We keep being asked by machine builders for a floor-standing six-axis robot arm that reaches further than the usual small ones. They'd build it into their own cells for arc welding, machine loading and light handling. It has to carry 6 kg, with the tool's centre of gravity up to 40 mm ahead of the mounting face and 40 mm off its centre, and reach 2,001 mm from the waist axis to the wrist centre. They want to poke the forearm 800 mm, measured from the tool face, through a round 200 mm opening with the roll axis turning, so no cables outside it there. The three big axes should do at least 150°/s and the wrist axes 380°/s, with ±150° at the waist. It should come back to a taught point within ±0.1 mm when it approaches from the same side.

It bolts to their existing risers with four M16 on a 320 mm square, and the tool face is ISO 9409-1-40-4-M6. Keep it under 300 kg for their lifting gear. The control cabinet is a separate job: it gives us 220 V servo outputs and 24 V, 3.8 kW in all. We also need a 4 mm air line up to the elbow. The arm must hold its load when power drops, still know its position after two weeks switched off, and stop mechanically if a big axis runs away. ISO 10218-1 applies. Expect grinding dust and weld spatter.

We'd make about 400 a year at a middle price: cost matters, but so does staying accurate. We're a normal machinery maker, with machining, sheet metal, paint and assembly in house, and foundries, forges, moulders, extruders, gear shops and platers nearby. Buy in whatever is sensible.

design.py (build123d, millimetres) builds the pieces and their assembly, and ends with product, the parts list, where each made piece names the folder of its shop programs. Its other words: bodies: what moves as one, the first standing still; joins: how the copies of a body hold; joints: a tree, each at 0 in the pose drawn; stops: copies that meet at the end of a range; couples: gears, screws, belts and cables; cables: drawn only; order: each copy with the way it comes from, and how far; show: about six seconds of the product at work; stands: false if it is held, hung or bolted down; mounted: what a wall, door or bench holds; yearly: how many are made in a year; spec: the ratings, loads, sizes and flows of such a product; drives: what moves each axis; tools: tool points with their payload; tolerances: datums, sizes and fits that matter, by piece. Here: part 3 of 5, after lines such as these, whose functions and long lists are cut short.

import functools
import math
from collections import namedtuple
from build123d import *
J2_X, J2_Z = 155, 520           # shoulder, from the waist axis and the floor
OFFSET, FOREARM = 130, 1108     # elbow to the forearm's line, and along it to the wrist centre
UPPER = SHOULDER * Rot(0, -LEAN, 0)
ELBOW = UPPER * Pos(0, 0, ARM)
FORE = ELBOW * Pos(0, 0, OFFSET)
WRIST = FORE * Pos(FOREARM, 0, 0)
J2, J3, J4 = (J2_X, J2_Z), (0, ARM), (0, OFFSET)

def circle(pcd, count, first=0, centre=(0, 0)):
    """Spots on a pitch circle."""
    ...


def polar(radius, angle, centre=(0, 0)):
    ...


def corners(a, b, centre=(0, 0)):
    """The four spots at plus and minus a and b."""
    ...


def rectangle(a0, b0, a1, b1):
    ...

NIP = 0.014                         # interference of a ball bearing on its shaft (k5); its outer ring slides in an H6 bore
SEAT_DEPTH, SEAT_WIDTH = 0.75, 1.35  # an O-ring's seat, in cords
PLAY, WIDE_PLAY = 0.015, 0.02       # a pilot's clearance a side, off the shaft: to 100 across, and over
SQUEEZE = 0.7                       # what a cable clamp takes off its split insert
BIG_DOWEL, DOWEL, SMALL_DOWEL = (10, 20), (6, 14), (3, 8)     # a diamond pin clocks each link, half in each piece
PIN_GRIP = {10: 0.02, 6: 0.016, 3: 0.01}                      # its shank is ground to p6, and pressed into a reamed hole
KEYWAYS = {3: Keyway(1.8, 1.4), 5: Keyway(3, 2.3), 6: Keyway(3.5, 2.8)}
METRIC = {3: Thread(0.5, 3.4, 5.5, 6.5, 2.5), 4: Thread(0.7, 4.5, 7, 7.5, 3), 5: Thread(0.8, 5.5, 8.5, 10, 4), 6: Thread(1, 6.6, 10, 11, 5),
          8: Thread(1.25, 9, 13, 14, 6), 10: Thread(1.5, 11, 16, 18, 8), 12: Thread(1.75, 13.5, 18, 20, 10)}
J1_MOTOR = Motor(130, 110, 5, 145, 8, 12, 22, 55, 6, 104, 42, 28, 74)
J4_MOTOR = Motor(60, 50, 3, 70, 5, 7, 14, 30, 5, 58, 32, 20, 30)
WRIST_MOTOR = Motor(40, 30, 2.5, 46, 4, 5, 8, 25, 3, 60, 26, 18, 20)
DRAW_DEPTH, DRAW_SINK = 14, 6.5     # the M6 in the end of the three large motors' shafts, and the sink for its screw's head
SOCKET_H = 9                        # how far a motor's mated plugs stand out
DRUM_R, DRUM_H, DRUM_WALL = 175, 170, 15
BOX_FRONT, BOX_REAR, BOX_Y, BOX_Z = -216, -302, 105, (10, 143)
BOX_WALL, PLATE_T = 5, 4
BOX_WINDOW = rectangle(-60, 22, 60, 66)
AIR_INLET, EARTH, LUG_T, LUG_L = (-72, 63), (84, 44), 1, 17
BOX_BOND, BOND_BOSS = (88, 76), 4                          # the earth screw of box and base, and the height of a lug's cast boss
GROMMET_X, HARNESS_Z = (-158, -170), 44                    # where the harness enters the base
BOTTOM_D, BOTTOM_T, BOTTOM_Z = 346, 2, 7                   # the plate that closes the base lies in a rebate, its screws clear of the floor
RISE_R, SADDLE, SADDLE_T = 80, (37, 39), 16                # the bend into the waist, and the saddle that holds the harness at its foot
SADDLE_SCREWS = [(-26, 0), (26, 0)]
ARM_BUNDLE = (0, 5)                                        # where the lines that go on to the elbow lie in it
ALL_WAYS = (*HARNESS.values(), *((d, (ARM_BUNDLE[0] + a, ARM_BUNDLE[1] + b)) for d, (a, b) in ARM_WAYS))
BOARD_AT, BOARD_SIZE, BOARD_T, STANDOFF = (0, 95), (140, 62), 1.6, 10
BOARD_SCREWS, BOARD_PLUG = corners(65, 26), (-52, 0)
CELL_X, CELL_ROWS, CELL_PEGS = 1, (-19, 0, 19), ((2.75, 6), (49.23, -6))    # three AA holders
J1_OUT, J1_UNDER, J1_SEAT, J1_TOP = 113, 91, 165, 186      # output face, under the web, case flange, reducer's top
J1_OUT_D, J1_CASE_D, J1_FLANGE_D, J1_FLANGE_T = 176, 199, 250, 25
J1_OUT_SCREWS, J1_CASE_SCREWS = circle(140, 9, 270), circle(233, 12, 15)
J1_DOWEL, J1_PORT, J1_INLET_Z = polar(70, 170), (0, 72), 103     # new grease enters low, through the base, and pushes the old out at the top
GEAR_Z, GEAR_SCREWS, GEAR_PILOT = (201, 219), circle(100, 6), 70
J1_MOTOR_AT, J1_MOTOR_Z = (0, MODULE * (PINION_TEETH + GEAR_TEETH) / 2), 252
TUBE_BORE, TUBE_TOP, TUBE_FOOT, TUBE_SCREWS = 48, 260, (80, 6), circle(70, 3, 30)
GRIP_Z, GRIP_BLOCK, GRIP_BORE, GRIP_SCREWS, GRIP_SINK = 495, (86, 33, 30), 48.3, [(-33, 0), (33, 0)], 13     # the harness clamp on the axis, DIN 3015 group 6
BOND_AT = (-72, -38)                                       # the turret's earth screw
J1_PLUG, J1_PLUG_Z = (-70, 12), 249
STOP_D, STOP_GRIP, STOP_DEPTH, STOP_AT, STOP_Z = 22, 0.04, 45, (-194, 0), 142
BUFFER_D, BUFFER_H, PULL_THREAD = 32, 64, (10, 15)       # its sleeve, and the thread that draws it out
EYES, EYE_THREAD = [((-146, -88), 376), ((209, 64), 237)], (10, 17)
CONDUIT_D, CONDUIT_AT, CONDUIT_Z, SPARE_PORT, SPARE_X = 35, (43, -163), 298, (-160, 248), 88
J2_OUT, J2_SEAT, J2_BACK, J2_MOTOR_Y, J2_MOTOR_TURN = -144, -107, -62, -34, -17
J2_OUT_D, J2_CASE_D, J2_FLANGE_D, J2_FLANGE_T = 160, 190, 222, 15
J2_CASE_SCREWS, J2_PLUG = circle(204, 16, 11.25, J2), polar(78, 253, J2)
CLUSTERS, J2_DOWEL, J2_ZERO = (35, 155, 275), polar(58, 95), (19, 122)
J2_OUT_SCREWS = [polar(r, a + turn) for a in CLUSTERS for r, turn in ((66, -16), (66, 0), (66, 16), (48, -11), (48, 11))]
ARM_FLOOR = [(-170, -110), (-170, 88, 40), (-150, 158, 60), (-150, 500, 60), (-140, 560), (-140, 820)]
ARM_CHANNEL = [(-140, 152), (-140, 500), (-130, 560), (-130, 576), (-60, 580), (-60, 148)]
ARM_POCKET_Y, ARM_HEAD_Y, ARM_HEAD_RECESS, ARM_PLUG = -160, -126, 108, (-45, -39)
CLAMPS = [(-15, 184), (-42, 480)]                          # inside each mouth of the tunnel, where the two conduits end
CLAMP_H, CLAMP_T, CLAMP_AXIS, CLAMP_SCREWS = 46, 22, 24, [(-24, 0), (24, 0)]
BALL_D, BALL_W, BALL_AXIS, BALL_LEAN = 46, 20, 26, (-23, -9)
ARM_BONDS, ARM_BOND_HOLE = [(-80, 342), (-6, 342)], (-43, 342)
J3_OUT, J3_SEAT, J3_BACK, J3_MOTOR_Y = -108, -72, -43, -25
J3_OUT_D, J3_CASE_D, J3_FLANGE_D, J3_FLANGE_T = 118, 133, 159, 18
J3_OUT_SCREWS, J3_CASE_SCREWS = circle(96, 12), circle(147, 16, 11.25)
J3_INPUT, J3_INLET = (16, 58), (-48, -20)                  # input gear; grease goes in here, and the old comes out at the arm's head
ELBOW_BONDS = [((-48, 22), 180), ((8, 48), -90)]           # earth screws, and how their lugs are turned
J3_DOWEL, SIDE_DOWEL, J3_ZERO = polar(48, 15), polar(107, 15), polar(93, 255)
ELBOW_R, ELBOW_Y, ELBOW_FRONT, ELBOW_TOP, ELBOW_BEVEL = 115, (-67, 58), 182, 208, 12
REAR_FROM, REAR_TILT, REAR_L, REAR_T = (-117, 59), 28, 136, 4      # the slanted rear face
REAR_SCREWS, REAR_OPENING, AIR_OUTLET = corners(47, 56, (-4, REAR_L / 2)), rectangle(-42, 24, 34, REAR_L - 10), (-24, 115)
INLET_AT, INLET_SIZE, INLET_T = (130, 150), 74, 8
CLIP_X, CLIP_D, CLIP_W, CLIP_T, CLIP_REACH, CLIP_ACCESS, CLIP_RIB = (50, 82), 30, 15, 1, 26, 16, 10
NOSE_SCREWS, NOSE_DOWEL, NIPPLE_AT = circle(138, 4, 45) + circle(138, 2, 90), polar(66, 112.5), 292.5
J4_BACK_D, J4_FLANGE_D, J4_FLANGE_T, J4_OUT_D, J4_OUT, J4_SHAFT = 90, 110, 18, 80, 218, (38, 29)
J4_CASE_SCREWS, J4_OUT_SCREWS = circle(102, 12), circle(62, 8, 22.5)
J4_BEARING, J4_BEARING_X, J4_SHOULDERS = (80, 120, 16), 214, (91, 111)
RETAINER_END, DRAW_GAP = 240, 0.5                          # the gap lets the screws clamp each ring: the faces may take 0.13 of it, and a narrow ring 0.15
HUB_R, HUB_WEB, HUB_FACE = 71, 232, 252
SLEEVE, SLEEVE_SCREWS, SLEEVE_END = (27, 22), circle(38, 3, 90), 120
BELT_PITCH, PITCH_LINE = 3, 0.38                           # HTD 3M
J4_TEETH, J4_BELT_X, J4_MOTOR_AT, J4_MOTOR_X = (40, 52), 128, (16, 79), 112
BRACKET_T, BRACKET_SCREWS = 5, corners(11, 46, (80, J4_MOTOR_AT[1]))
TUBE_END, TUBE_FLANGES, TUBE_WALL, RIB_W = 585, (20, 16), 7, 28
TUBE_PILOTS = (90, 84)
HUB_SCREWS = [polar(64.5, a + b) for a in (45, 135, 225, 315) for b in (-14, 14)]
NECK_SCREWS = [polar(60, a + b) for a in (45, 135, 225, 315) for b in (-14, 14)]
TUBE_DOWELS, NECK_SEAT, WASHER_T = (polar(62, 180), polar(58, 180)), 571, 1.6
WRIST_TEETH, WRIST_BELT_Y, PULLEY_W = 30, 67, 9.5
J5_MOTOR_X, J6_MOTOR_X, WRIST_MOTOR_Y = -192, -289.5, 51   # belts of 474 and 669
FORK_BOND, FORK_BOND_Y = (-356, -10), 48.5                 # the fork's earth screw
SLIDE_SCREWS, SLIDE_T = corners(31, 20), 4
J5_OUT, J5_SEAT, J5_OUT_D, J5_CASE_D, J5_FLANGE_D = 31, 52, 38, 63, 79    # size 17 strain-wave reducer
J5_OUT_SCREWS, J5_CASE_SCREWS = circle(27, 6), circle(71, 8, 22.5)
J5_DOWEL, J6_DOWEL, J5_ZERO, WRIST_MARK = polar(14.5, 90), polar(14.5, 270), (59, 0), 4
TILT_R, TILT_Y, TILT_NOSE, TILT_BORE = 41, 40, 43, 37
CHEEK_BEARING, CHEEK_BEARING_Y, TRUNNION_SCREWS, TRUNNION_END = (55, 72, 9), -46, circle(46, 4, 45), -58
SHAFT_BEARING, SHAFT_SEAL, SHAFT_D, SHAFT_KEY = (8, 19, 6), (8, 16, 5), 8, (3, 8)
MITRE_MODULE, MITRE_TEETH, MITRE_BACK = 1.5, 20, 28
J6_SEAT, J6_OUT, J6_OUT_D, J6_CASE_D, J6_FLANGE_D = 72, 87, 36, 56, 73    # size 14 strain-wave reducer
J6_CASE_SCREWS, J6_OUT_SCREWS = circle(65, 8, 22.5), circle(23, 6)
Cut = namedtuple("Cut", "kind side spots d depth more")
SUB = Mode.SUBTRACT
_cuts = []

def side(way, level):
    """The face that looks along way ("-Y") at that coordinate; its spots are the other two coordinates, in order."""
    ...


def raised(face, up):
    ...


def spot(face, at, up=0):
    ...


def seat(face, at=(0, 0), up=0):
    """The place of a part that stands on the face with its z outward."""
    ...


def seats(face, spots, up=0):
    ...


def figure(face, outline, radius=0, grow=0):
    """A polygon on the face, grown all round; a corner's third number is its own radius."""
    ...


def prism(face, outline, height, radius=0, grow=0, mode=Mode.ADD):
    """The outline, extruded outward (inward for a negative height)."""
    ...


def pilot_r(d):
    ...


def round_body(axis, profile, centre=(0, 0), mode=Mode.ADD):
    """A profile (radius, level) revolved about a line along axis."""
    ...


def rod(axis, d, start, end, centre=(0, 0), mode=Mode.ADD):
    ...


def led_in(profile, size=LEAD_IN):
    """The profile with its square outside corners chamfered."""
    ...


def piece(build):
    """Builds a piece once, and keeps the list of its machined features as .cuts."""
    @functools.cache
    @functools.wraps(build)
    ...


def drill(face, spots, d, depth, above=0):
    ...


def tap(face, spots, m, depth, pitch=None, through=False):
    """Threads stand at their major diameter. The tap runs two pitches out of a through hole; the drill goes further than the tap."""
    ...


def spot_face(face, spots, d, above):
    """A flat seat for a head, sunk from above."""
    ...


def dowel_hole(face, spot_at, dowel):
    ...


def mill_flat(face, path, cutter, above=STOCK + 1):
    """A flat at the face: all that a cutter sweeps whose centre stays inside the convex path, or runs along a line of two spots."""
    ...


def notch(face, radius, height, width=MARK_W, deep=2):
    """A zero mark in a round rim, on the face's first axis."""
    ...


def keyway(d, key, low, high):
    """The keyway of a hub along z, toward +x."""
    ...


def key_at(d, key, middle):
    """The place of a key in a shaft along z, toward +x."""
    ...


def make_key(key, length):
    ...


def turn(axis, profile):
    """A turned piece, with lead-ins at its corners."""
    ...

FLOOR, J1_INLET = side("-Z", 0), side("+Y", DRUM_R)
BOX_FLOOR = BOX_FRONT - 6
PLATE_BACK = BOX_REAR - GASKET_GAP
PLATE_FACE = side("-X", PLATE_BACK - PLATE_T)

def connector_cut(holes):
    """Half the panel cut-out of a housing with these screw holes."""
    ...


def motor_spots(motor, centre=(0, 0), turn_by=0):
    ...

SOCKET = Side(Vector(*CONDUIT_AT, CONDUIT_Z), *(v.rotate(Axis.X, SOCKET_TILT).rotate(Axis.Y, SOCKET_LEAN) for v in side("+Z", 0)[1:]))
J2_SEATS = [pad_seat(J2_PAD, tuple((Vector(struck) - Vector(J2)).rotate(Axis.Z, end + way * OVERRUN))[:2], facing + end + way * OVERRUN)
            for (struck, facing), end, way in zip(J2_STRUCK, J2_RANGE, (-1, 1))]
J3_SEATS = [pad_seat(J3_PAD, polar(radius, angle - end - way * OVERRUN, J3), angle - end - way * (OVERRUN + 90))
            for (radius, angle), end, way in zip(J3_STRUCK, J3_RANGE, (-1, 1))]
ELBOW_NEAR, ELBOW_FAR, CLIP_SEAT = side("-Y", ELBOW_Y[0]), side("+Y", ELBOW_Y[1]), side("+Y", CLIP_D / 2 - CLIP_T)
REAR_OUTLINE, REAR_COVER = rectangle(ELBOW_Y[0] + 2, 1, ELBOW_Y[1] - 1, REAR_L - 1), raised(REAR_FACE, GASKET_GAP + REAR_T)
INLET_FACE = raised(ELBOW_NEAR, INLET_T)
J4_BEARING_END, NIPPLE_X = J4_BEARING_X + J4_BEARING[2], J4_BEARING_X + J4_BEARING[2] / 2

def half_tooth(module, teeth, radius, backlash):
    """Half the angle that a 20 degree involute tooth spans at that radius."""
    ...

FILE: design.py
@piece
def make_stop_pin():
    shank, lip, top = (STOP_D + STOP_GRIP) / 2, STOP_D / 2 + 2, BUFFER_H + 3
    with BuildPart() as pin:
        turn("Z", [(0, -STOP_DEPTH), (shank, -STOP_DEPTH), (shank, BUFFER_H), (lip, BUFFER_H), (lip, top), (0, top)])
        tap(side("+Z", top), [(0, 0)], *PULL_THREAD)     # for a puller
    return pin.part


def tip_radius(teeth):
    return round(teeth * BELT_PITCH / math.pi / 2 - PITCH_LINE, 2)


RIM = 1.5                       # thickness of a pulley's flange
ROLL_HUBS = ((26, 8), (50, 11))


def pulley(teeth, shaft, key, screw, hub=None):
    """A keyed HTD 3M pulley with a set screw on the key, and one flange; its mate's flange is on the other side. The teeth stand on z = 0."""
    tip = tip_radius(teeth)
    back = [(shaft / 2, -RIM - hub[1]), (hub[0] / 2, -RIM - hub[1]), (hub[0] / 2, -RIM)] if hub else [(shaft / 2, -RIM)]
    with BuildPart() as wheel:
        turn("Z", [*back, (tip + 2, -RIM), (tip + 2, 0), (tip, 0), (tip, PULLEY_W), (shaft / 2, PULLEY_W)])
        keyway(shaft, key, back[0][1], PULLEY_W)
        outside = hub[0] / 2 if hub else tip
        tap(side("+X", outside), [(0, set_screw_z(hub))], screw, outside - shaft / 2 - KEYWAYS[key].hub, through=True)
        groove = Solid.extrude(figure(side("+Z", 0), [(tip - 1.2, -1, 0.999), (tip + 1, -1), (tip + 1, 1), (tip - 1.2, 1, 0.999)]), (0, 0, PULLEY_W))
        add([Rot(0, 0, 360 * k / teeth) * groove for k in range(teeth)], mode=SUB)
        _cuts.append(Cut("teeth", side("+Z", PULLEY_W), [(0, 0)], 2, PULLEY_W, dict(count=teeth, inner=tip - 0.2, outer=tip + 1.5, above=0)))
    return wheel.part


def set_screw_z(hub):
    return -RIM - hub[1] / 2 - 0.5 if hub else PULLEY_W / 2


@piece
def make_wrist_pulley():
    return pulley(WRIST_TEETH, SHAFT_D, SHAFT_KEY[0], 3)


@piece
def make_roll_motor_pulley():
    return pulley(J4_TEETH[0], J4_MOTOR.shaft, J4_MOTOR.key, 4, ROLL_HUBS[0])


@piece
def make_roll_pulley():
    return pulley(J4_TEETH[1], J4_SHAFT[0], J4_MOTOR.key, 4, ROLL_HUBS[1])


HUB_JOURNAL, HUB_BACK, HUB_SEAT = J4_BEARING[0] - 0.01, side("-X", J4_OUT + DRAW_GAP), side("-X", HUB_FACE - 6)


@piece
def make_forearm_hub():
    back, shoulder, flange, pilot = HUB_BACK.origin.X, J4_SHOULDERS[0] / 2, RETAINER_END + 1, TUBE_PILOTS[0] / 2 - PLAY
    with BuildPart() as hub:
        turn("X", [(SLEEVE[0] / 2, back), (HUB_JOURNAL / 2, back), (HUB_JOURNAL / 2, J4_BEARING_END), (shoulder, J4_BEARING_END), (shoulder, flange),
                   (HUB_R, flange), (HUB_R, HUB_FACE), (pilot, HUB_FACE), (pilot, HUB_FACE + 5), (37, HUB_FACE + 5), (37, HUB_WEB), (SLEEVE[0] / 2, HUB_WEB)])
        drill(HUB_BACK, J4_OUT_SCREWS, METRIC[5].clear, HUB_WEB - J4_OUT + 1)
        spot_face(HUB_SEAT, HUB_SCREWS, METRIC[5].sink, HUB_SEAT.origin.X - flange)
        drill(side("+X", HUB_FACE), HUB_SCREWS, METRIC[5].clear, HUB_FACE - flange + 1)
        tap(side("+X", HUB_WEB), SLEEVE_SCREWS, 3, 8)
        dowel_hole(side("+X", HUB_FACE), TUBE_DOWELS[0], DOWEL)
        notch(side("+X", flange - 0.5), HUB_R, HUB_FACE - flange + 0.5)
    return hub.part


@piece
def make_cable_sleeve():
    outer, inner = SLEEVE[0] / 2 - 0.05, SLEEVE[1] / 2
    with BuildPart() as sleeve:
        turn("X", [(inner, SLEEVE_END), (outer, SLEEVE_END), (outer, HUB_WEB), (24, HUB_WEB), (24, HUB_WEB + 4), (inner, HUB_WEB + 4)])
        drill(side("+X", HUB_WEB + 4), SLEEVE_SCREWS, METRIC[3].clear, 5)
    return sleeve.part


INNER_BEARING_Y = -MITRE_BACK - 1
SEAL_Y = INNER_BEARING_Y - SHAFT_BEARING[2] - 1
PULLEY_Y = WRIST_BELT_Y - 2

@piece
def make_trunnion():
    journal, pilot, seat_r, wide = (CHEEK_BEARING[0] + NIP) / 2, TILT_BORE / 2 - PLAY, SHAFT_BEARING[1] / 2, SHAFT_BEARING[2]
    head, seal = CHEEK_BEARING_Y - CHEEK_BEARING[2], SHAFT_SEAL[1] / 2
    with BuildPart() as trunnion:
        turn("Y", [(seat_r, TRUNNION_END), (journal + 2.5, TRUNNION_END), (journal + 2.5, head), (journal, head), (journal, -TILT_Y), (pilot, -TILT_Y),
                   (pilot, INNER_BEARING_Y),
                   (seat_r, INNER_BEARING_Y), (seat_r, INNER_BEARING_Y - wide), (seal, INNER_BEARING_Y - wide), (seal, SEAL_Y - SHAFT_SEAL[2]),
                   (seal - 1, SEAL_Y - SHAFT_SEAL[2]), (seal - 1, TRUNNION_END + wide), (seat_r, TRUNNION_END + wide)])
        drill(side("-Y", TRUNNION_END), TRUNNION_SCREWS, METRIC[4].clear, -TILT_Y - TRUNNION_END + 0.5)
    return trunnion.part


MITRE_SCREW, PULLEY_KEY = MITRE_BACK - 5, PULLEY_Y + 5.5


@piece
def make_cross_shaft():
    r, journal, floor = SHAFT_D / 2, (SHAFT_D + NIP / 2) / 2, side("+X", SHAFT_D / 2 - KEYWAYS[SHAFT_KEY[0]].shaft)
    run = (SHAFT_KEY[1] - SHAFT_KEY[0]) / 2
    with BuildPart() as shaft:
        turn("Y", [(0, -76), (r - PLAY, -76), (r - PLAY, -PULLEY_Y), (5.5, -PULLEY_Y), (5.5, TRUNNION_END), (journal, TRUNNION_END), (journal, INNER_BEARING_Y),
                   (r - PLAY, INNER_BEARING_Y + 0.5), (r - PLAY, -12), (0, -12)])
        for y in (-MITRE_SCREW, -PULLEY_KEY):
            mill_flat(floor, [(y - run, 0), (y + run, 0)], SHAFT_KEY[0], 2)
    return shaft.part


def slots(face, spots, width, run):
    """Tensioning slots, run long along the face's first or second direction."""
    for a, b in spots:
        prism(face, corners(width / 2 + run[0] / 2, width / 2 + run[1] / 2, (a, b)), -6, width / 2 - 0.001, mode=SUB)


SLIDE_SIZE = (39, 27)


@functools.cache
def motor_plate_blank():
    top = side("+Z", SLIDE_T)
    with BuildPart() as plate:
        prism(top, corners(*SLIDE_SIZE), -SLIDE_T, 4)
        rod("Z", WRIST_MOTOR.pilot + 0.3, 0, SLIDE_T, mode=SUB)
        slots(top, SLIDE_SCREWS, METRIC[4].clear, (4, 0))
    return plate.part


@piece
def make_wrist_motor_plate():
    with BuildPart() as plate:
        add(motor_plate_blank())
        tap(side("+Z", SLIDE_T), motor_spots(WRIST_MOTOR), 4, SLIDE_T, through=True)
    return plate.part


BRACKET_WIDTH, BRACKET_EARS, BRACKET_R = 31, (60, 100, 54), 5      # half width, and the foot's x from, to and half width
BRACKET_TOE = J4_MOTOR_AT[0] - 33


@functools.cache
def bracket_blank():
    z, foot, t = J4_MOTOR_AT[1], ELBOW_Y[1], BRACKET_T
    with BuildPart() as bracket:
        prism(side("+Z", z - BRACKET_WIDTH), [(J4_MOTOR_X, BRACKET_TOE), (J4_MOTOR_X + t, BRACKET_TOE), (J4_MOTOR_X + t, foot + t, BRACKET_R + t),
                                              (BRACKET_EARS[1], foot + t), (BRACKET_EARS[1], foot), (J4_MOTOR_X, foot, BRACKET_R)], 2 * BRACKET_WIDTH)
        prism(ELBOW_FAR, rectangle(BRACKET_EARS[0], z - BRACKET_EARS[2], BRACKET_EARS[1], z + BRACKET_EARS[2]), t, 4)
        rod("X", J4_MOTOR.pilot + 0.3, J4_MOTOR_X, J4_MOTOR_X + t, J4_MOTOR_AT, SUB)
        slots(raised(ELBOW_FAR, t), BRACKET_SCREWS, METRIC[5].clear, (0, 3))
    return bracket.part


@piece
def make_roll_motor_bracket():
    with BuildPart() as bracket:
        add(bracket_blank())
        tap(side("+X", J4_MOTOR_X + BRACKET_T), motor_spots(J4_MOTOR, J4_MOTOR_AT), 5, BRACKET_T, through=True)
    return bracket.part


@piece
def make_battery_board():
    with BuildPart() as board:
        Box(*BOARD_SIZE, BOARD_T, align=(Align.CENTER, Align.CENTER, Align.MIN))
        with Locations(*seats(side("+Z", BOARD_T), BOARD_SCREWS)):
            Hole(1.6)
        with Locations(*[(CELL_X + x, row + y, BOARD_T) for row in CELL_ROWS for x, y in CELL_PEGS]):
            Hole(1.32)
    return board.part


# ================================================================ bought: servo motors, shaft along +z, plugs toward +x
def motor_section(m):
    half, clear = m.frame / 2, round(m.pcd / 2 * math.sqrt(0.5) - METRIC[m.screw].head / 2 - 1)
    quarter = [(half, clear, 1), (clear, clear, 2), (clear, half, 1)]
    return [(x, y, r) for k in range(4) for a, b, r in quarter for x, y in [((a, b), (-b, a), (-a, -b), (b, -a))[k]]]


def plug(m, encoder):
    """The middle and half size of a motor's power or encoder plug."""
    half = max(SOCKET_H, round(m.frame / 6)) / 2
    if encoder:
        return Vector(encoder_r(m) + half, 0, -m.stator - m.brake - half - 1), half
    return Vector(m.frame / 2 + half, 0, half + 6 - m.stator), half


def encoder_r(m):
    return round(10 + m.frame / 6)


def add_plug(m, encoder):
    centre, half = plug(m, encoder)
    prism(side("+X", centre.X - half - 3), corners(half, half, (0, centre.Z)), 2 * half + 3, half / 3)


@functools.cache
def make_motor_stator(m):
    face, r = side("+Z", 0), m.shaft / 2
    with BuildPart() as stator:
        prism(face, corners(m.frame / 2, m.frame / 2), -m.flange, round(m.frame / 10))
        prism(face, motor_section(m), -m.stator)
        rod("Z", 2 * pilot_r(m.pilot), 0, m.pilot_h)
        add_plug(m, False)
        round_body("Z", [(0, m.pilot_h), (r + 3.05, m.pilot_h), (r + 3.05, -m.flange - 4), (m.rotor / 2 + 0.5, -m.flange - 4),
                         (m.rotor / 2 + 0.5, 8 - m.stator),
                         (r + 0.05, 8 - m.stator), (r + 0.05, -m.stator), (0, -m.stator)], mode=SUB)
        with Locations(*seats(face, motor_spots(m))):
            Hole(METRIC[m.screw].clear / 2, m.flange)
    return stator.part


@functools.cache
def make_motor_rotor(m):
    r, core, disc = m.shaft / 2, m.rotor / 2, -m.stator - m.brake / 2
    end = -m.stator - m.brake - m.encoder / 2
    with BuildPart() as rotor:
        round_body("Z", [(0, m.shaft_l), (r - 0.5, m.shaft_l), (r - PLAY, m.shaft_l - 0.5), (r - PLAY, m.pilot_h + 1), (r + 3, m.pilot_h + 1),
                         (r + 3, -m.flange - 4.2), (core, -m.flange - 4.2), (core, 8.2 - m.stator),
                         (r, 8.2 - m.stator), (r, disc + 2), (core + 2, disc + 2), (core + 2, disc - 2), (r, disc - 2), (r, end + 2), (r + 6, end + 2),
                         (r + 6, end), (0, end)])
        add(key_at(m.shaft, m.key, (m.pilot_h + m.shaft_l) / 2) * make_key(m.key, m.shaft_l - m.pilot_h - 5))
        if m.key == J1_MOTOR.key:
            tap(side("+Z", m.shaft_l), [(0, 0)], 6, DRAW_DEPTH)
    return rotor.part


@functools.cache
def make_motor_brake(m):
    disc = -m.stator - m.brake / 2
    with BuildPart() as brake:
        prism(side("-Z", -m.stator), motor_section(m), m.brake, grow=-0.5)
        rod("Z", m.shaft + 1, -m.stator - m.brake, -m.stator, mode=SUB)
        rod("Z", m.rotor + 5, disc - 2.2, disc + 2.2, mode=SUB)
    return brake.part


@functools.cache
def make_motor_encoder(m):
    front = -m.stator - m.brake
    with BuildPart() as encoder:
        round_body("Z", [(0, front - m.encoder), (encoder_r(m), front - m.encoder, 3), (encoder_r(m), front), (0, front)])
        add_plug(m, True)
        rod("Z", m.shaft + 14, front - m.encoder / 2 - 2, front, mode=SUB)
    return encoder.part


# ================================================================ bought: reducers, as case, output and input
def sealed(radius, start, end):
    """A pilot from start to end, with the groove of a 2 mm O-ring 5 behind its start."""
    r = pilot_r(2 * radius)
    return [(r, start), (r, start + 5), (radius - 2 * SEAT_DEPTH, start + 5), (radius - 2 * SEAT_DEPTH, start + 7.7), (r, start + 7.7), (r, end - 1),
            (r - 1, end)]


def clear_holes(face, spots, m, depth):
    with Locations(*seats(face, spots)):
        Hole(METRIC[m].clear / 2, depth)


@piece
def make_waist_reducer_case():
    under, rim = J1_SEAT - J1_FLANGE_T, J1_OUT_D / 2 + 0.1
    with BuildPart() as case:
        round_body("Z", [(rim, 122), (105, 122), (105, under), (J1_FLANGE_D / 2, under), (J1_FLANGE_D / 2, J1_SEAT), *sealed(J1_CASE_D / 2, J1_SEAT, J1_TOP),
                         (rim, J1_TOP), (rim, 166), (rim - 6, 166), (rim - 6, 142), (rim, 142)])
        clear_holes(side("-Z", under), J1_CASE_SCREWS, 10, J1_FLANGE_T)
    return case.part


@piece
def make_waist_reducer_output():
    r = pilot_r(J1_OUT_D)
    with BuildPart() as output:
        round_body("Z", led_in([(36, J1_OUT), (r, J1_OUT), (r, 141.9), (r - 6, 141.9), (r - 6, 166.1), (r, 166.1), (r, J1_TOP), (45.1, J1_TOP), (45.1, 150),
                                (36, 150)]))
        rod("Z", 8, J1_OUT, J1_TOP, J1_PORT, SUB)
        tap(side("-Z", J1_OUT), J1_OUT_SCREWS, 12, 21)
        dowel_hole(side("-Z", J1_OUT), J1_DOWEL, BIG_DOWEL)
    return output.part


@piece
def make_waist_reducer_input():
    face, pilot = GEAR_Z[0], GEAR_PILOT / 2 - PLAY
    with BuildPart() as sleeve:
        round_body("Z", led_in([(30, 150.1), (45, 150.1), (45, J1_TOP + 1), (58, J1_TOP + 1), (58, face), (pilot, face), (pilot, face + 4), (30, face + 4)]))
        tap(side("+Z", face), GEAR_SCREWS, 5, face - J1_TOP - 1, through=True)
    return sleeve.part


@piece
def make_shoulder_reducer_case():
    front, rim = J2_SEAT - J2_FLANGE_T, J2_OUT_D / 2 + 0.1
    with BuildPart() as case:
        round_body("Y", [(rim, -131), (94, -131), (94, front), (J2_FLANGE_D / 2, front), (J2_FLANGE_D / 2, J2_SEAT), *sealed(J2_CASE_D / 2, J2_SEAT, J2_BACK),
                         (rim, J2_BACK), (rim, -84), (rim - 6, -84), (rim - 6, -110), (rim, -110)], J2)
        clear_holes(side("-Y", front), J2_CASE_SCREWS, 8, J2_FLANGE_T)
    return case.part


@piece
def make_shoulder_reducer_output():
    r = pilot_r(J2_OUT_D)
    with BuildPart() as output:
        round_body("Y", led_in([(0, J2_OUT), (r, J2_OUT), (r, -110.1), (r - 6, -110.1), (r - 6, -83.9), (r, -83.9), (r, J2_BACK - 1), (20.1, J2_BACK - 1),
                                (20.1, -120.1), (0, -120.1)]))
        rod("Y", 8, J2_OUT, J2_BACK, ARM_PLUG, SUB)
        tap(side("-Y", J2_OUT), J2_OUT_SCREWS, 10, 22)
        dowel_hole(side("-Y", J2_OUT), J2_DOWEL, BIG_DOWEL)
    return output.part


@piece
def make_elbow_reducer_case():
    front, rim = J3_SEAT - J3_FLANGE_T, J3_OUT_D / 2 + 0.1
    with BuildPart() as case:
        round_body("Y", [(rim, -99), (J3_CASE_D / 2, -99), (J3_CASE_D / 2, front), (J3_FLANGE_D / 2, front), (J3_FLANGE_D / 2, J3_SEAT),
                         *sealed(J3_CASE_D / 2, J3_SEAT, J3_BACK),
                         (rim, J3_BACK), (rim, -60), (rim - 4, -60), (rim - 4, -82), (rim, -82)])
        clear_holes(side("-Y", front), J3_CASE_SCREWS, 6, J3_FLANGE_T)
    return case.part


@piece
def make_elbow_reducer_output():
    r = pilot_r(J3_OUT_D)
    with BuildPart() as output:
        round_body("Y", led_in([(4, J3_OUT), (r, J3_OUT), (r, -82.1), (r - 4, -82.1), (r - 4, -59.9), (r, -59.9), (r, J3_BACK - 1), (16.1, J3_BACK - 1),
                                (16.1, -85.1), (4, -85.1)]))
        tap(side("-Y", J3_OUT), J3_OUT_SCREWS, 8, 17)
        dowel_hole(side("-Y", J3_OUT), J3_DOWEL, DOWEL)
    return output.part


@functools.cache
def make_input_gear(m, radius, length):
    """The cycloidal reducer's input gear, bored and keyed for its motor, in that motor's frame."""
    start = m.pilot_h + 1
    with BuildPart() as gear:
        round_body("Z", led_in([(0, length), (radius, length), (radius, start), (m.shaft / 2, start), (m.shaft / 2, m.shaft_l + 2), (0, m.shaft_l + 2)]))
        keyway(m.shaft, m.key, start, m.shaft_l + 2)
        with Locations((0, 0, length)):
            CounterBoreHole(METRIC[6].clear / 2, METRIC[6].sink / 2, DRAW_SINK, length - m.shaft_l)
    return gear.part


ROLL_PULLEY_X = J4_BELT_X + 9.3
ALONG_X, ALONG_Y = Location(Plane((0, 0, 0), x_dir=(0, 0, 1), z_dir=(1, 0, 0))), Rot(-90, 0, 0)     # shafts with their key up, and ahead


@piece
def make_roll_reducer_case():
    back, rim, front = J4_BACK_D / 2 - PLAY, J4_FLANGE_D / 2 - PLAY, ELBOW_FRONT + J4_FLANGE_T
    with BuildPart() as case:
        round_body("X", led_in([(22.1, 162), (back, 162), (back, ELBOW_FRONT), (rim, ELBOW_FRONT), (rim, front), (40.1, front), (40.1, 197), (44.1, 197),
                                (44.1, 191), (33.1, 191), (33.1, 168), (22.1, 168)]))
        clear_holes(side("+X", front), J4_CASE_SCREWS, 4, J4_FLANGE_T)
    return case.part


@piece
def make_roll_reducer_output():
    r, shoulder = J4_OUT_D / 2 - PLAY, J4_SHOULDERS[0] / 2
    with BuildPart() as output:
        round_body("X", led_in([(19.1, J4_OUT), (r, J4_OUT), (r, J4_BEARING_X), (shoulder, J4_BEARING_X), (shoulder, 205), (r, 205), (r, 196.9), (44, 196.9),
                                (44, 191.1), (33, 191.1), (33, 170), (32, 170), (32, 192), (19.1, 192)]))
        tap(side("+X", J4_OUT), J4_OUT_SCREWS, 5, 14)
    return output.part


@piece
def make_roll_reducer_input():
    r, hollow, shoulder = J4_SHAFT[0] / 2 - PLAY, J4_SHAFT[1] / 2, ROLL_PULLEY_X + RIM + ROLL_HUBS[1][1]
    with BuildPart() as shaft:
        round_body("X", led_in([(hollow, J4_BELT_X), (r, J4_BELT_X), (r, shoulder), (22, shoulder), (22, 171), (31.9, 171), (31.9, 180), (r, 180),
                                (r, J4_OUT - 1), (hollow, J4_OUT - 1)]))
        add(ALONG_X * key_at(J4_SHAFT[0], J4_MOTOR.key, shoulder - 10) * make_key(J4_MOTOR.key, 18))
    return shaft.part


J5_FRONT = J5_SEAT + 9


@piece
def make_bend_reducer_case():
    r = J5_CASE_D / 2 - PLAY
    with BuildPart() as case:
        round_body("Y", led_in([(19.1, 33), (r, 33), (r, J5_SEAT), (J5_FLANGE_D / 2, J5_SEAT), (J5_FLANGE_D / 2, J5_FRONT), (24, J5_FRONT), (24, 63), (6.1, 63),
                                (6.1, 59),
                                (22.1, 59), (22.1, 42), (23.1, 42), (23.1, 37), (19.1, 37)]))
        clear_holes(side("+Y", J5_FRONT), J5_CASE_SCREWS, 4, J5_FRONT - J5_SEAT)
    return case.part


@piece
def make_bend_reducer_output():
    r = J5_OUT_D / 2 - PLAY
    with BuildPart() as output:
        round_body("Y", [(0, J5_OUT), (r - 0.3, J5_OUT), (r, J5_OUT + 0.3), (r, 37.1), (23, 37.1), (23, 41.9), (22, 41.9), (22, 58), (21, 58), (21, 42),
                         (0, 42)])
        tap(side("-Y", J5_OUT), J5_OUT_SCREWS, 5, 42 - J5_OUT, through=True)
        dowel_hole(side("-Y", J5_OUT), J5_DOWEL, SMALL_DOWEL)
    return output.part


@piece
def make_bend_reducer_input():
    r = SHAFT_D / 2 - PLAY
    with BuildPart() as shaft:
        round_body("Y", led_in([(0, 47), (6, 47), (6, 50), (20.9, 50), (20.9, 57), (6, 57), (6, PULLEY_Y), (r, PULLEY_Y), (r, 76), (0, 76)]))
        add(ALONG_Y * key_at(SHAFT_D, SHAFT_KEY[0], PULLEY_KEY) * make_key(*SHAFT_KEY))
    return shaft.part


J6_FRONT = J6_SEAT + 12


@piece
def make_twist_reducer_case():
    r = J6_CASE_D / 2 - PLAY
    with BuildPart() as case:
        round_body("X", led_in([(6.1, 46), (r, 46), (r, J6_SEAT), (J6_FLANGE_D / 2, J6_SEAT), (J6_FLANGE_D / 2, J6_FRONT), (18.1, J6_FRONT), (18.1, 81),
                                (22.1, 81), (22.1, 76), (19.1, 76), (19.1, 50), (6.1, 50)]))
        clear_holes(side("+X", J6_FRONT), J6_CASE_SCREWS, 4, J6_FRONT - J6_SEAT)
    return case.part


@piece
def make_twist_reducer_output():
    r = J6_OUT_D / 2 - PLAY
    with BuildPart() as output:
        round_body("X", led_in([(0, J6_OUT), (r, J6_OUT), (r, 80.9), (22, 80.9), (22, 76.1), (19, 76.1), (19, 52), (18.2, 52), (18.2, 76), (0, 76)]))
        tap(side("+X", J6_OUT), J6_OUT_SCREWS, 4, J6_OUT - 76, through=True)
        dowel_hole(side("+X", J6_OUT), J6_DOWEL, SMALL_DOWEL)
    return output.part


@piece
def make_twist_reducer_input():
    r = SHAFT_D / 2 - PLAY
    with BuildPart() as shaft:
        round_body("X", led_in([(0, 12), (r, 12), (r, MITRE_BACK), (6, MITRE_BACK), (6, 53), (18.1, 53), (18.1, 59), (6, 59), (6, 62), (0, 62)]))
        add(ALONG_X * key_at(SHAFT_D, SHAFT_KEY[0], MITRE_SCREW) * make_key(*SHAFT_KEY))
    return shaft.part


# ================================================================ bought: small parts
@functools.cache
def make_mitre_gear(phase):
    """A straight mitre gear, its apex at the origin and its hub toward +z; phase is where a gap stands, in pitches from +x."""
    pitch = MITRE_MODULE * MITRE_TEETH / 2
    cone, lean = pitch * math.sqrt(2), math.sqrt(0.5)

    def flank(height, way, z):
        angle = math.radians(45) + math.atan(height / cone)
        width = half_tooth(MITRE_MODULE, MITRE_TEETH / lean, cone + height, 0.16) * (cone + height)
        return Vector(*polar(z * math.tan(angle), way * (180 / MITRE_TEETH - math.degrees(width / (pitch + height * lean)))), z)
    heights = [MITRE_MODULE * h for h in (-1.25, -0.7, 0, 0.6, 1.15)]
    gap = Solid.make_loft([Wire.make_polygon([flank(h, 1, z) for h in heights] + [flank(h, -1, z) for h in heights[::-1]]) for z in (7, 19)], ruled=True)
    tip, small = (pitch + MITRE_MODULE * lean, pitch - MITRE_MODULE * lean), 0.67
    with BuildPart() as gear:
        round_body("Z", [(SHAFT_D / 2, 11.8), (8.3, 11.8), (tip[0] * small, tip[1] * small), tip, (12.5, 17.5), (12.5, MITRE_BACK), (SHAFT_D / 2, MITRE_BACK)])
        add([Rot(0, 0, 360 * (k + phase) / MITRE_TEETH) * gap for k in range(MITRE_TEETH)], mode=SUB)
        keyway(SHAFT_D, SHAFT_KEY[0], 0, MITRE_BACK)
        rod("X", 4, 0, 13, (0, MITRE_SCREW), SUB)
    return gear.part


@functools.cache
def make_belt(first, second, apart, width):
    """A toothed belt round two pulleys, at the origin and apart along x; its teeth are drawn on the free spans."""
    radii = tip_radius(first), tip_radius(second)
    angle = 90 + math.degrees(math.asin((radii[1] - radii[0]) / apart))

    def loop(out):
        at = lambda k, a: Vector(*polar(radii[k] + out, a, (k * apart, 0)))
        return Wire([Edge.make_three_point_arc(at(0, angle), at(0, 180), at(0, -angle)), Edge.make_line(at(0, -angle), at(1, -angle)),
                     Edge.make_three_point_arc(at(1, -angle), at(1, 0), at(1, angle)), Edge.make_line(at(1, angle), at(0, angle))])
    start, end = (Vector(*polar(r - 0.2, angle, (x, 0))) for r, x in zip(radii, (0, apart)))
    teeth = [start + (end - start).normalized() * s for s in range(9, int((end - start).length) - 8, BELT_PITCH)]
    with BuildPart() as belt:
        extrude(Face(loop(1.2), [loop(0.02)]), width, dir=(0, 0, 1))
        with Locations(*[(p.X, way * p.Y) for p in teeth for way in (1, -1)]):
            Cylinder(0.85, width, align=(Align.CENTER, Align.CENTER, Align.MIN))
    return belt.part


@functools.cache
def make_bearing_ring(size, inner):
    shaft, outside, width = size
    race = (shaft + 0.32 * (outside - shaft)) / 2
    with BuildPart() as ring:
        round_body("Z", led_in(rectangle(shaft / 2, 0, race, width) if inner else rectangle(race + 0.05, 0, outside / 2, width), 0.2))
    return ring.part


@functools.cache
def make_lip_seal(size):
    """Its open side, at z = 0, faces the grease."""
    shaft, outside, width = size[0] / 2, (size[1] + 0.25) / 2, size[2]     # ISO 6194 oversize of a rubber case
    wall = (outside - shaft) / 4
    with BuildPart() as seal:
        round_body("Z", [(outside, 0), (outside, width), (shaft + 0.7 * wall, width), (shaft - 0.2, width / 4), (shaft + wall, width / 8),
                         (shaft + 1.5 * wall, 0.75 * width), (outside - wall, 0.75 * width), (outside - wall, 0)])
    return seal.part


@functools.cache
def make_o_ring(inside, cord):
    with BuildPart() as ring:
        Torus((inside + cord) / 2, cord / 2)
    return ring.part


@functools.cache
def make_washer(inside, outside, thick):
    with BuildPart() as washer:
        round_body("Z", rectangle(inside / 2, 0, outside / 2, thick))
    return washer.part


@functools.cache
def make_diamond_pin(d, length):
    """Its head bears on two lands only, so that it clocks a link and leaves the centring to the pilot. x points away from the joint's axis."""
    land, shank = 0.15 * d, (d + PIN_GRIP[d]) / 2
    with BuildPart() as pin:
        round_body("Z", led_in([(0, 0), (shank, 0), (shank, length / 2), (d / 2 - PLAY, length / 2), (d / 2 - PLAY, length), (0, length)], d / 10))
        for way_out in (1, -1):
            prism(side("+Z", length / 2), [(way_out * x, y) for x, y in ((land, -d / 2), (d, -d / 2), (d, d / 2), (land, d / 2), (0.4 * d, 0))], length, mode=SUB)
    return pin.part


def hexagon(across):
    return circle(across / math.cos(math.radians(30)), 6)


@functools.cache
def make_screw(m, length):
    size = METRIC[m]
    with BuildPart() as screw:
        round_body("Z", [(0, -length), (0.38 * m, -length), (m / 2, 0.12 * m - length), (m / 2, 0), (size.head / 2, 0), (size.head / 2, 0.9 * m),
                         (size.head / 2 - 0.08 * m, m), (0, m)])
        prism(side("+Z", m), hexagon(size.key), -0.55 * m, mode=SUB)
    return screw.part


@functools.cache
def make_set_screw(m, length):
    with BuildPart() as screw:
        round_body("Z", [(0, -length), (0.38 * m, -length), (m / 2, 0.12 * m - length), (m / 2, 0), (0, 0)])
        prism(side("+Z", 0), hexagon(m / 2), -0.5 * m, mode=SUB)
    return screw.part


@functools.cache
def make_screw_plug(m, length, head, height):
    with BuildPart() as screw_plug:
        round_body("Z", led_in([(0, -length), (m / 2, -length), (m / 2, 0), (head / 2, 0), (head / 2, height), (0, height)]))
        prism(side("+Z", height), hexagon(m / 2), -5, mode=SUB)
    return screw_plug.part


@functools.cache
def make_blanking_cap():
    """A blind gland: body and cap nut."""
    with BuildPart() as cap:
        round_body("Z", [(0, -10), (10, -10), (10, 0), (12.5, 0), (12.5, 24, 4), (0, 24)])
        for level, height in ((0, 6), (10, 9)):
            prism(side("+Z", level), hexagon(30), height, 2)
    return cap.part


@functools.cache
def make_pad(pad, plate):
    """A buffer pad, or the steel plate that it is bonded to and that its screws bear on."""
    size, top = METRIC[pad.screw], side("+Z", pad.plate + (0 if plate else pad.thick))
    with BuildPart() as layer:
        prism(top, corners(pad.length / 2, pad.width / 2), -(pad.plate if plate else pad.thick), 3)
        with Locations(*seats(top, pad.holes)):
            Hole((size.clear if plate else size.sink) / 2)
    return layer.part


@functools.cache
def make_grease_nipple():
    with BuildPart() as nipple:
        prism(side("+Z", 0), hexagon(7), 3)
        round_body("Z", [(0, -5.5), (3, -5.5), (3, 0), (2.2, 5), (3.25, 7.5, 2), (2, 10), (0, 10)])
    return nipple.part


@functools.cache
def make_harness_clamp():
    """One half of a block clamp: it stands on z = 0, and its bore runs along y."""
    length, height, width = GRIP_BLOCK
    with BuildPart() as half:
        prism(side("+Z", 0), corners(length / 2, width / 2), height, 4)
        rod("Y", GRIP_BORE, -width, width, (0, height), SUB)
        with Locations(*seats(side("-Z", 0), GRIP_SCREWS)):
            CounterBoreHole(METRIC[6].clear / 2, METRIC[6].sink / 2, GRIP_SINK)
    return half.part


@functools.cache
def make_eye_bolt():
    m, length = EYE_THREAD
    with BuildPart() as eye:
        round_body("Z", [(0, -length), (m / 2, -length), (m / 2, 0), (12.5, 0), (11, 8), (0, 8)])
        with Locations(Pos(0, 0, 23) * Rot(90, 0, 0)):
            Torus(17.5, 5)
    return eye.part


FITTING_H, GLAND_BORE = 16, 27


@functools.cache
def make_conduit_fitting():
    with BuildPart() as fitting:
        round_body("Z", led_in([(GLAND_BORE / 2, -8), (16, -8), (16, 0), (22.5, 0), (22.5, FITTING_H), (CONDUIT_D / 2 + 0.5, FITTING_H),
                                (CONDUIT_D / 2 + 0.5, 4), (GLAND_BORE / 2, 4)]))
    return fitting.part


@functools.cache
def make_air_fitting():
    with BuildPart() as fitting:
        prism(side("+Z", 0), hexagon(13), 6)
        round_body("Z", [(0, -12), (5, -12), (5, 0), (3.5, 6), (3.5, 24), (4.2, 24), (3.2, 32), (0, 32)])
        rod("Z", 4.2, -12, 32, mode=SUB)
    return fitting.part


@piece
def make_conduit_clamp():
    """It opens on a hinge, and is shut round the conduit's end before it goes into the tunnel; the hinge is left out"""
    r, half = CONDUIT_D / 2, CLAMP_T / 2
    with BuildPart() as clamp:
        prism(side("+Y", -half), [(-31, 0), (31, 0), (31, CLAMP_H, 16), (-31, CLAMP_H, 16)], CLAMP_T)
        round_body("Y", [(0, -half), (r + 2, -half), (r, 4 - half), (r, half - 4), (r + 2, half), (0, half)], (0, CLAMP_AXIS), SUB)
        tap(side("-Z", 0), CLAMP_SCREWS, 6, 13)
    return clamp.part


@piece
def make_ball_holder():
    """Holder and ball are split, and shut round the conduit's end before they go into the tunnel; the splits are left out"""
    half = CLAMP_T / 2
    with BuildPart() as holder:
        prism(side("+Y", -half), [(-31, 0), (31, 0), (31, 2 * BALL_AXIS, 20), (-31, 2 * BALL_AXIS, 20)], CLAMP_T)
        with Locations(Pos(0, 0, BALL_AXIS) * Rot(90, 0, 0)):
            Sphere(BALL_D / 2 + 0.05, mode=SUB)
        round_body("Y", [(0, -half), (24.5, -half), (21, -3), (21, 3), (24.5, half), (0, half)], (0, BALL_AXIS), SUB)
        tap(side("-Z", 0), CLAMP_SCREWS, 6, 13)
    return holder.part


@functools.cache
def make_ball_sleeve():
    with BuildPart() as ball:
        Sphere(BALL_D / 2)
        round_body("Z", rectangle(CONDUIT_D / 2, -BALL_W / 2, BALL_D, BALL_W / 2), mode=Mode.INTERSECT)
    return ball.part


@functools.cache
def make_cable_clip():
    """A band round the x axis; the screw draws its two tabs together."""
    r = CLIP_D / 2
    with BuildPart() as clip:
        rod("X", CLIP_D + 2 * CLIP_T, -CLIP_W / 2, CLIP_W / 2)
        prism(CLIP_SEAT, [(-CLIP_W / 2, 0), (CLIP_W / 2, 0), (CLIP_W / 2, CLIP_REACH + 7, 6), (-CLIP_W / 2, CLIP_REACH + 7, 6)], 2 * CLIP_T)
        rod("X", CLIP_D, -r, r, mode=SUB)
        clear_holes(raised(CLIP_SEAT, 2 * CLIP_T), [(0, CLIP_REACH)], 6, 2 * CLIP_T)
    return clip.part


@functools.cache
def make_connector(holes):
    face, half = side("+Z", 0), holes[1]
    with BuildPart() as housing:
        prism(face, corners(21.5, half + 5), 4, 3)
        prism(face, corners(21.5, half - 5), 28, 4)
        prism(face, corners(*connector_cut(holes)), -18, 3, -0.5)
        prism(side("+Y", -24), [(-26, 12), (-21, 12), (-21, 22), (-24, 22), (-24, 30), (-26, 30)], 48)     # latch
        prism(raised(face, 28), corners(18, half - 8.5), -10, 2, mode=SUB)
        rows = int(half / 10) + 2
        with Locations(*seats(raised(face, 18), [(x, 10 * k - 5 * (rows - 1)) for x in (-9, 0, 9) for k in range(rows)])):
            Hole(1.5, 8)
        clear_holes(raised(face, 4), corners(*holes), 4, 4)
    return housing.part


@functools.cache
def make_earth_lug():
    with BuildPart() as lug:
        round_body("Z", rectangle(3.2, 0, 6, LUG_T))
        prism(side("+Z", 0), rectangle(-2, 4, 2, 10), LUG_T)
        rod("Y", 5, 8, LUG_L, (0, 2.6))
    return lug.part


@functools.cache
def make_nut(m, height):
    with BuildPart() as nut:
        prism(side("+Z", 0), hexagon(METRIC[m].head), height)
        rod("Z", m, 0, height, mode=SUB)
    return nut.part


@functools.cache
def make_harness_grommet():
    """A rubber frame with a brush that the harness slides through; the bristles are drawn as a sheet"""
    face, depth = side("-X", GROMMET_X[0]), GROMMET_X[0] - GROMMET_X[1]
    with BuildPart() as grommet:
        prism(face, BOX_WINDOW, depth, 12, SQUEEZE)
        prism(face, BOX_WINDOW, depth - 2, 9, -3, SUB)
        prism(face, corners(16, 18, (0, HARNESS_Z)), depth, 6, mode=SUB)
    return grommet.part


@piece
def make_harness_saddle():
    """It stands on z = 0, and presses its insert onto the plate; the harness runs along y."""
    half, height, face = SADDLE[0] / 2, SADDLE[1], side("+Y", -SADDLE_T / 2)
    with BuildPart() as saddle:
        prism(face, [(-half - 14, 0), (half + 14, 0), (half + 14, height + 8, 12), (-half - 14, height + 8, 12)], SADDLE_T)
        prism(face, rectangle(-half, 0, half, height), SADDLE_T, mode=SUB)
        tap(side("-Z", 0), SADDLE_SCREWS, 4, 10)
    return saddle.part


@functools.cache
def make_saddle_insert():
    with BuildPart() as insert:
        prism(side("+Z", -SADDLE_T / 2), corners(*((size + SQUEEZE) / 2 for size in SADDLE)), SADDLE_T, 2)
        for d, way_at in ALL_WAYS:
            rod("Z", d, -SADDLE_T, SADDLE_T, way_at, SUB)
    return insert.part


@functools.cache
def make_grommet(d, length, ways):
    with BuildPart() as grommet:
        rod("Z", d, 0, length)
        for way_d, at in ways:
            rod("Z", way_d, 0, length, at, SUB)
    return grommet.part


INLINE_D, INLINE_L = 10, 40


@functools.cache
def make_inline_plug():
    """A plug and its socket, mated."""
    r, half = INLINE_D / 2, INLINE_L / 2
    with BuildPart() as pair:
        round_body("Z", [(0, 0), (r - 1.5, 0), (r - 0.5, 8), (r - 0.5, half - 5), (r, half - 5), (r, half + 5), (r - 0.5, half + 5), (r - 0.5, INLINE_L - 8),
                         (r - 1.5, INLINE_L), (0, INLINE_L)])
    return pair.part


@piece
def make_standoff():
    with BuildPart() as standoff:
        prism(side("+Z", 0), hexagon(5.5), STANDOFF)
        rod("Z", 3, -6, 0)
        tap(side("+Z", STANDOFF), [(0, 0)], 3, 6)
    return standoff.part


# ================================================================ places
def pinned(frame, facing, level, spot_at, dowel):
    """The place of a diamond pin in a face, with its lands square to the radius."""
    face = side(facing, level)
    return frame * Location(Plane(spot(face, spot_at, -dowel[1] / 2), x_dir=spot(face, spot_at) - face.origin, z_dir=face.out))


GROUND = Location()


def at(x, y, z, toward, x_dir=(1, 0, 0)):
    """A place with its z toward that way."""
    return Location(Plane((x, y, z), x_dir=x_dir, z_dir=toward))


UP, AHEAD, BACK, LEFT, RIGHT, DOWN = (0, 0, 1), (1, 0, 0), (-1, 0, 0), (0, 1, 0), (0, -1, 0), (0, 0, -1)
WAIST_MOTOR = at(*J1_MOTOR_AT, J1_MOTOR_Z, DOWN, BACK)
PINION = at(*J1_MOTOR_AT, 0, UP, BACK)
SHOULDER_MOTOR = at(J2_X, J2_MOTOR_Y, J2_Z, RIGHT, BACK) * Rot(0, 0, J2_MOTOR_TURN)
ELBOW_MOTOR = ELBOW * at(0, J3_MOTOR_Y, 0, RIGHT, BACK)
ROLL_MOTOR = ELBOW * at(J4_MOTOR_X, *J4_MOTOR_AT, AHEAD, RIGHT)
BEND_MOTOR = WRIST * at(J5_MOTOR_X, WRIST_MOTOR_Y, 0, LEFT, UP)
TWIST_MOTOR = WRIST * at(J6_MOTOR_X, -WRIST_MOTOR_Y, 0, RIGHT, UP)
SLIDES = [WRIST * at(J5_MOTOR_X, WRIST_MOTOR_Y, 0, LEFT), WRIST * at(J6_MOTOR_X, -WRIST_MOTOR_Y, 0, RIGHT)]
WRIST_SIDES = [WRIST, WRIST * Rot(180, 0, 0)]
ROLL_PULLEYS = [ROLL_MOTOR * Pos(0, 0, J4_BELT_X - 0.3 - J4_MOTOR_X), FORE * at(ROLL_PULLEY_X, 0, 0, BACK, UP)]
WRIST_PULLEYS = [*(motor * Pos(0, 0, PULLEY_Y + 0.5 - WRIST_MOTOR_Y) for motor in (BEND_MOTOR, TWIST_MOTOR)),
                 WRIST * at(0, PULLEY_Y + PULLEY_W, 0, RIGHT), WRIST * at(0, -PULLEY_Y - PULLEY_W, 0, LEFT)]
ROLL_SPAN = Vector(0, -J4_MOTOR_AT[0], OFFSET - J4_MOTOR_AT[1])
MITRES = [WRIST * at(0, 0, 0, RIGHT), WRIST * at(0, 0, 0, AHEAD, UP)]
BOARD = at(BOX_FLOOR - 2 - STANDOFF, *BOARD_AT, BACK, RIGHT)

EARTH_SEATS = [seat(side("+X", PLATE_BACK), EARTH), seat(side("-X", BOX_FLOOR - BOND_BOSS - 1), BOX_BOND), Pos(*BOND_AT, J1_PLUG_Z),
               *(UPPER * seat(side("+Y", ARM_CHANNEL[0][0] + BOND_BOSS - 1), spot_at) * Rot(0, 0, turn_by) for spot_at, turn_by in zip(ARM_BONDS, (-90, 90))),
               *(ELBOW * seat(side("+Y", J3_MOTOR_Y), spot_at) * Rot(0, 0, turn_by) for spot_at, turn_by in ELBOW_BONDS),
               WRIST * seat(side("+Y", FORK_BOND_Y), FORK_BOND) * Rot(0, 0, -90)]
FITTINGS = [seat(SOCKET), ELBOW * seat(INLET_FACE, INLET_AT)]
AIR_FITTINGS = [seat(PLATE_FACE, AIR_INLET), ELBOW * seat(REAR_COVER, AIR_OUTLET)]
AIR_NUTS = [place * Pos(0, 0, -thick) * Rot(180, 0, 0) for place, thick in zip(AIR_FITTINGS, (PLATE_T, REAR_T))]
CLAMP_PLACES = [UPPER * at(x, ARM_FLOOR[2][0], z, RIGHT) for x, z in CLAMPS]
BALL = UPPER * Pos(CLAMPS[0][0], ARM_FLOOR[2][0] - BALL_AXIS, CLAMPS[0][1]) * Rot(*BALL_LEAN, 0)
HARNESS_CLAMPS = [at(0, -GRIP_BLOCK[1], GRIP_Z, LEFT), at(0, GRIP_BLOCK[1], GRIP_Z, RIGHT)]
STOP = Pos(*STOP_AT, STOP_Z)
J2_PADS, J3_PADS = ([UPPER * seat(face) for face in faces] for faces in (J2_SEATS, J3_SEATS))
GREASE_PLUGS = [seat(J1_INLET, (0, J1_INLET_Z)), seat(side("+Z", J1_PLUG_Z), J1_PLUG), seat(side("+Y", J2_MOTOR_Y), J2_PLUG),
                UPPER * seat(side("-Y", ARM_FLOOR[0][0] + 3), ARM_PLUG), UPPER * seat(side("-Y", ARM_HEAD_Y + 3), J3),
                ELBOW * seat(side("+Y", J3_MOTOR_Y), J3_INLET)]
BIG_PINS = [pinned(GROUND, "+Z", J1_OUT, J1_DOWEL, BIG_DOWEL), pinned(UPPER, "+Y", J2_OUT, J2_DOWEL, BIG_DOWEL)]
PINS = [pinned(*row, DOWEL) for row in ((ELBOW, "+Y", J3_OUT, J3_DOWEL), (ELBOW, "-Y", ELBOW_Y[0], SIDE_DOWEL), (FORE, "+X", ELBOW_FRONT, NOSE_DOWEL),
                                        (FORE, "-X", HUB_FACE, TUBE_DOWELS[0]), (FORE, "+X", TUBE_END, TUBE_DOWELS[1]))]
SMALL_PINS = [pinned(WRIST, "+Y", J5_OUT, J5_DOWEL, SMALL_DOWEL), pinned(WRIST, "-X", J6_OUT, J6_DOWEL, SMALL_DOWEL)]
BRACKET_WASHERS = [ELBOW * place for place in seats(ELBOW_FAR, BRACKET_SCREWS, BRACKET_T)]
NECK_WASHERS = [FORE * place for place in seats(side("-X", NECK_SEAT), NECK_SCREWS)]
SLIDE_WASHERS = [slide * place for slide in SLIDES for place in seats(side("+Z", SLIDE_T), SLIDE_SCREWS)]
SHAFT_KEYS = [WRIST * ALONG_Y * key_at(SHAFT_D, SHAFT_KEY[0], -y) for y in (MITRE_SCREW, PULLEY_KEY)]
SHAFT_BEARINGS = [WRIST * at(0, y, 0, RIGHT) for y in (INNER_BEARING_Y, TRUNNION_END + SHAFT_BEARING[2])]


def in_seat(place, ring):
    """The place of an O-ring whose seat lies ahead of a face, along its z."""
    return place * Pos(0, 0, SEAT_DEPTH * ring[1] / 2)


PORTS = [at(*J1_PORT, J1_OUT, DOWN), UPPER * at(ARM_PLUG[0], J2_OUT, ARM_PLUG[1], RIGHT), ELBOW * at(0, J3_OUT, 0, RIGHT)]


# ---------------------------------------------------------------- cable runs, but for the conduit
def where(frame, point):
    return tuple((frame * Pos(point)).position)


def way(frame, direction):
    return tuple((frame * Pos(direction)).position - frame.position)


def via(body, frame, point_at, direction):
    """A station of a cable."""
    return [body, where(frame, point_at), way(frame, Vector(direction).normalized())]


def run(body, frame, radius, *points):
    """The stations of the bends, of that radius, between straight runs from point to point."""
    points, stations = [Vector(p) for p in points], []
    for before, p, after in zip(points, points[1:], points[2:]):
        u, v = (p - before).normalized(), (after - p).normalized()
        half = math.radians(u.get_angle(v) / 2)
        leg, middle = radius * math.tan(half), p + (v - u).normalized() * radius * (1 / math.cos(half) - 1)
        stations += [via(body, frame, *station) for station in ((p - u * leg, u), (middle, u + v), (p + v * leg, v))]
    return stations


def sections(stations):
    """A bundle's frame at each station: z along it, x across. It turns with the bends, and doesn't twist."""
    frames, across, last = [], Vector(LEFT), Vector(stations[0][2])
    for _, point_at, direction in stations:
        ahead = Vector(direction)
        if last.cross(ahead).length > 1e-6:
            across = across.rotate(Axis((0, 0, 0), last.cross(ahead)), last.get_angle(ahead))
        frames.append(at(*point_at, ahead, across))
        last = ahead
    return frames


def laid(stations, offset):
    """One line of a bundle, at its spot in the section."""
    return [via(station[0], frame, (*offset, 0), UP) for station, frame in zip(stations, sections(stations))]


# The waist twists the 491 between the saddle and the turret's clamp: 350 degrees a metre, in cable made for 360. The one bend in that length keeps every
# line at 7.5 diameters or more, and gives the 2 that twisting takes. The loop ahead of the saddle lies still on the bottom plate; it pays out 150 through
# the grommet when the connector plate is drawn off to change the cells.
LOOP_Z, LOOP_R, GLAND_T = BOTTOM_Z + SADDLE[1] / 2, 50, 10
ARCH_R, ARCH_END, WINDOW_X = 35, (-64, 26), -90     # over the clamp the arm's lines turn down to the turret's window, and lie still
GRIP_LOW, GRIP_TOP = GRIP_Z - GRIP_BLOCK[2] / 2, GRIP_Z + GRIP_BLOCK[2] / 2
RISER = [via("base", GROUND, (BOX_FRONT + 16, 0, HARNESS_Z), AHEAD),
         *run("base", GROUND, LOOP_R, (BOX_FRONT, 0, HARNESS_Z), (-115, 0, HARNESS_Z), (-45, 125, LOOP_Z), (101, 125, LOOP_Z),
              *((x, -RISE_R - LOOP_R, LOOP_Z) for x in (101, 0)), (0, 0, LOOP_Z)),
         *run("base", GROUND, RISE_R, (0, -DRUM_R, LOOP_Z), (0, 0, LOOP_Z), (0, 0, TUBE_TOP))[1:],
         via("turret", GROUND, (0, 0, GRIP_LOW), UP), via("turret", GROUND, (0, 0, GRIP_TOP), UP)]
ARCH_Y, ARCH_Z, UNDER_SOCKET = -ARM_BUNDLE[1], GRIP_TOP + ARCH_R + 2, spot(SOCKET, (0, 0), -52)
HOOD_RUN = [*run("turret", GROUND, ARCH_R, (0, ARCH_Y, GRIP_TOP), (0, ARCH_Y, ARCH_Z), (*ARCH_END, ARCH_Z), (WINDOW_X, ARCH_Y, 292)),
            *run("turret", GROUND, 40, (*ARCH_END, ARCH_Z), (WINDOW_X, ARCH_Y, 292), (WINDOW_X, -156, 288), (-5, UNDER_SOCKET.Y, UNDER_SOCKET.Z)),
            *run("turret", GROUND, ARCH_R, (-5, UNDER_SOCKET.Y, UNDER_SOCKET.Z), UNDER_SOCKET, SOCKET.origin)]
CLAMP_ENDS = [[via("upper arm", BALL, (0, 0, end * BALL_W / 2), UP) for end in (-1, 1)],
              [via("upper arm", CLAMP_PLACES[1], (0, end * CLAMP_T / 2, CLAMP_AXIS), LEFT) for end in (-1, 1)]]
# The lower conduit is 643 long, and its ends are at most 425 apart. It bows out on the shoulder's axis, and can keep 3 diameters' radius over the whole range.
LOWER_CONDUIT = [via("turret", FITTINGS[0], (0, 0, 6), UP), via("turret", GROUND, (92, -268, 366.5), (0.39, -0.92, 0.02)),
                 via("turret", GROUND, (132, -355, 407), (0.31, -0.61, 0.73)), via("turret", GROUND, (150, -382.5, 477), (0.12, -0.06, 0.99)),
                 via("upper arm", UPPER, (12, -359.5, 39.5), (0.23, 0.56, 0.8)), via("upper arm", UPPER, (10, -270, 100), (-0.22, 0.95, 0.21)), *CLAMP_ENDS[0]]
UPPER_CONDUIT = [*CLAMP_ENDS[1], via("upper arm", UPPER, (-38, -184, 568), (0.15, -0.1, 1)), via("upper arm", UPPER, (22, -211, 716), (0.55, -0.2, 0.8)),
                 via("elbow", ELBOW, (98, -185, 110), (0.4, 0.6, 0.65)), via("elbow", FITTINGS[1], (0, 0, 6), DOWN)]
INTO_ELBOW = run("elbow", ELBOW, 35, (INLET_AT[0], ELBOW_Y[0] - INLET_T, INLET_AT[1]), (INLET_AT[0], -38, INLET_AT[1]), (0, -38, INLET_AT[1]))
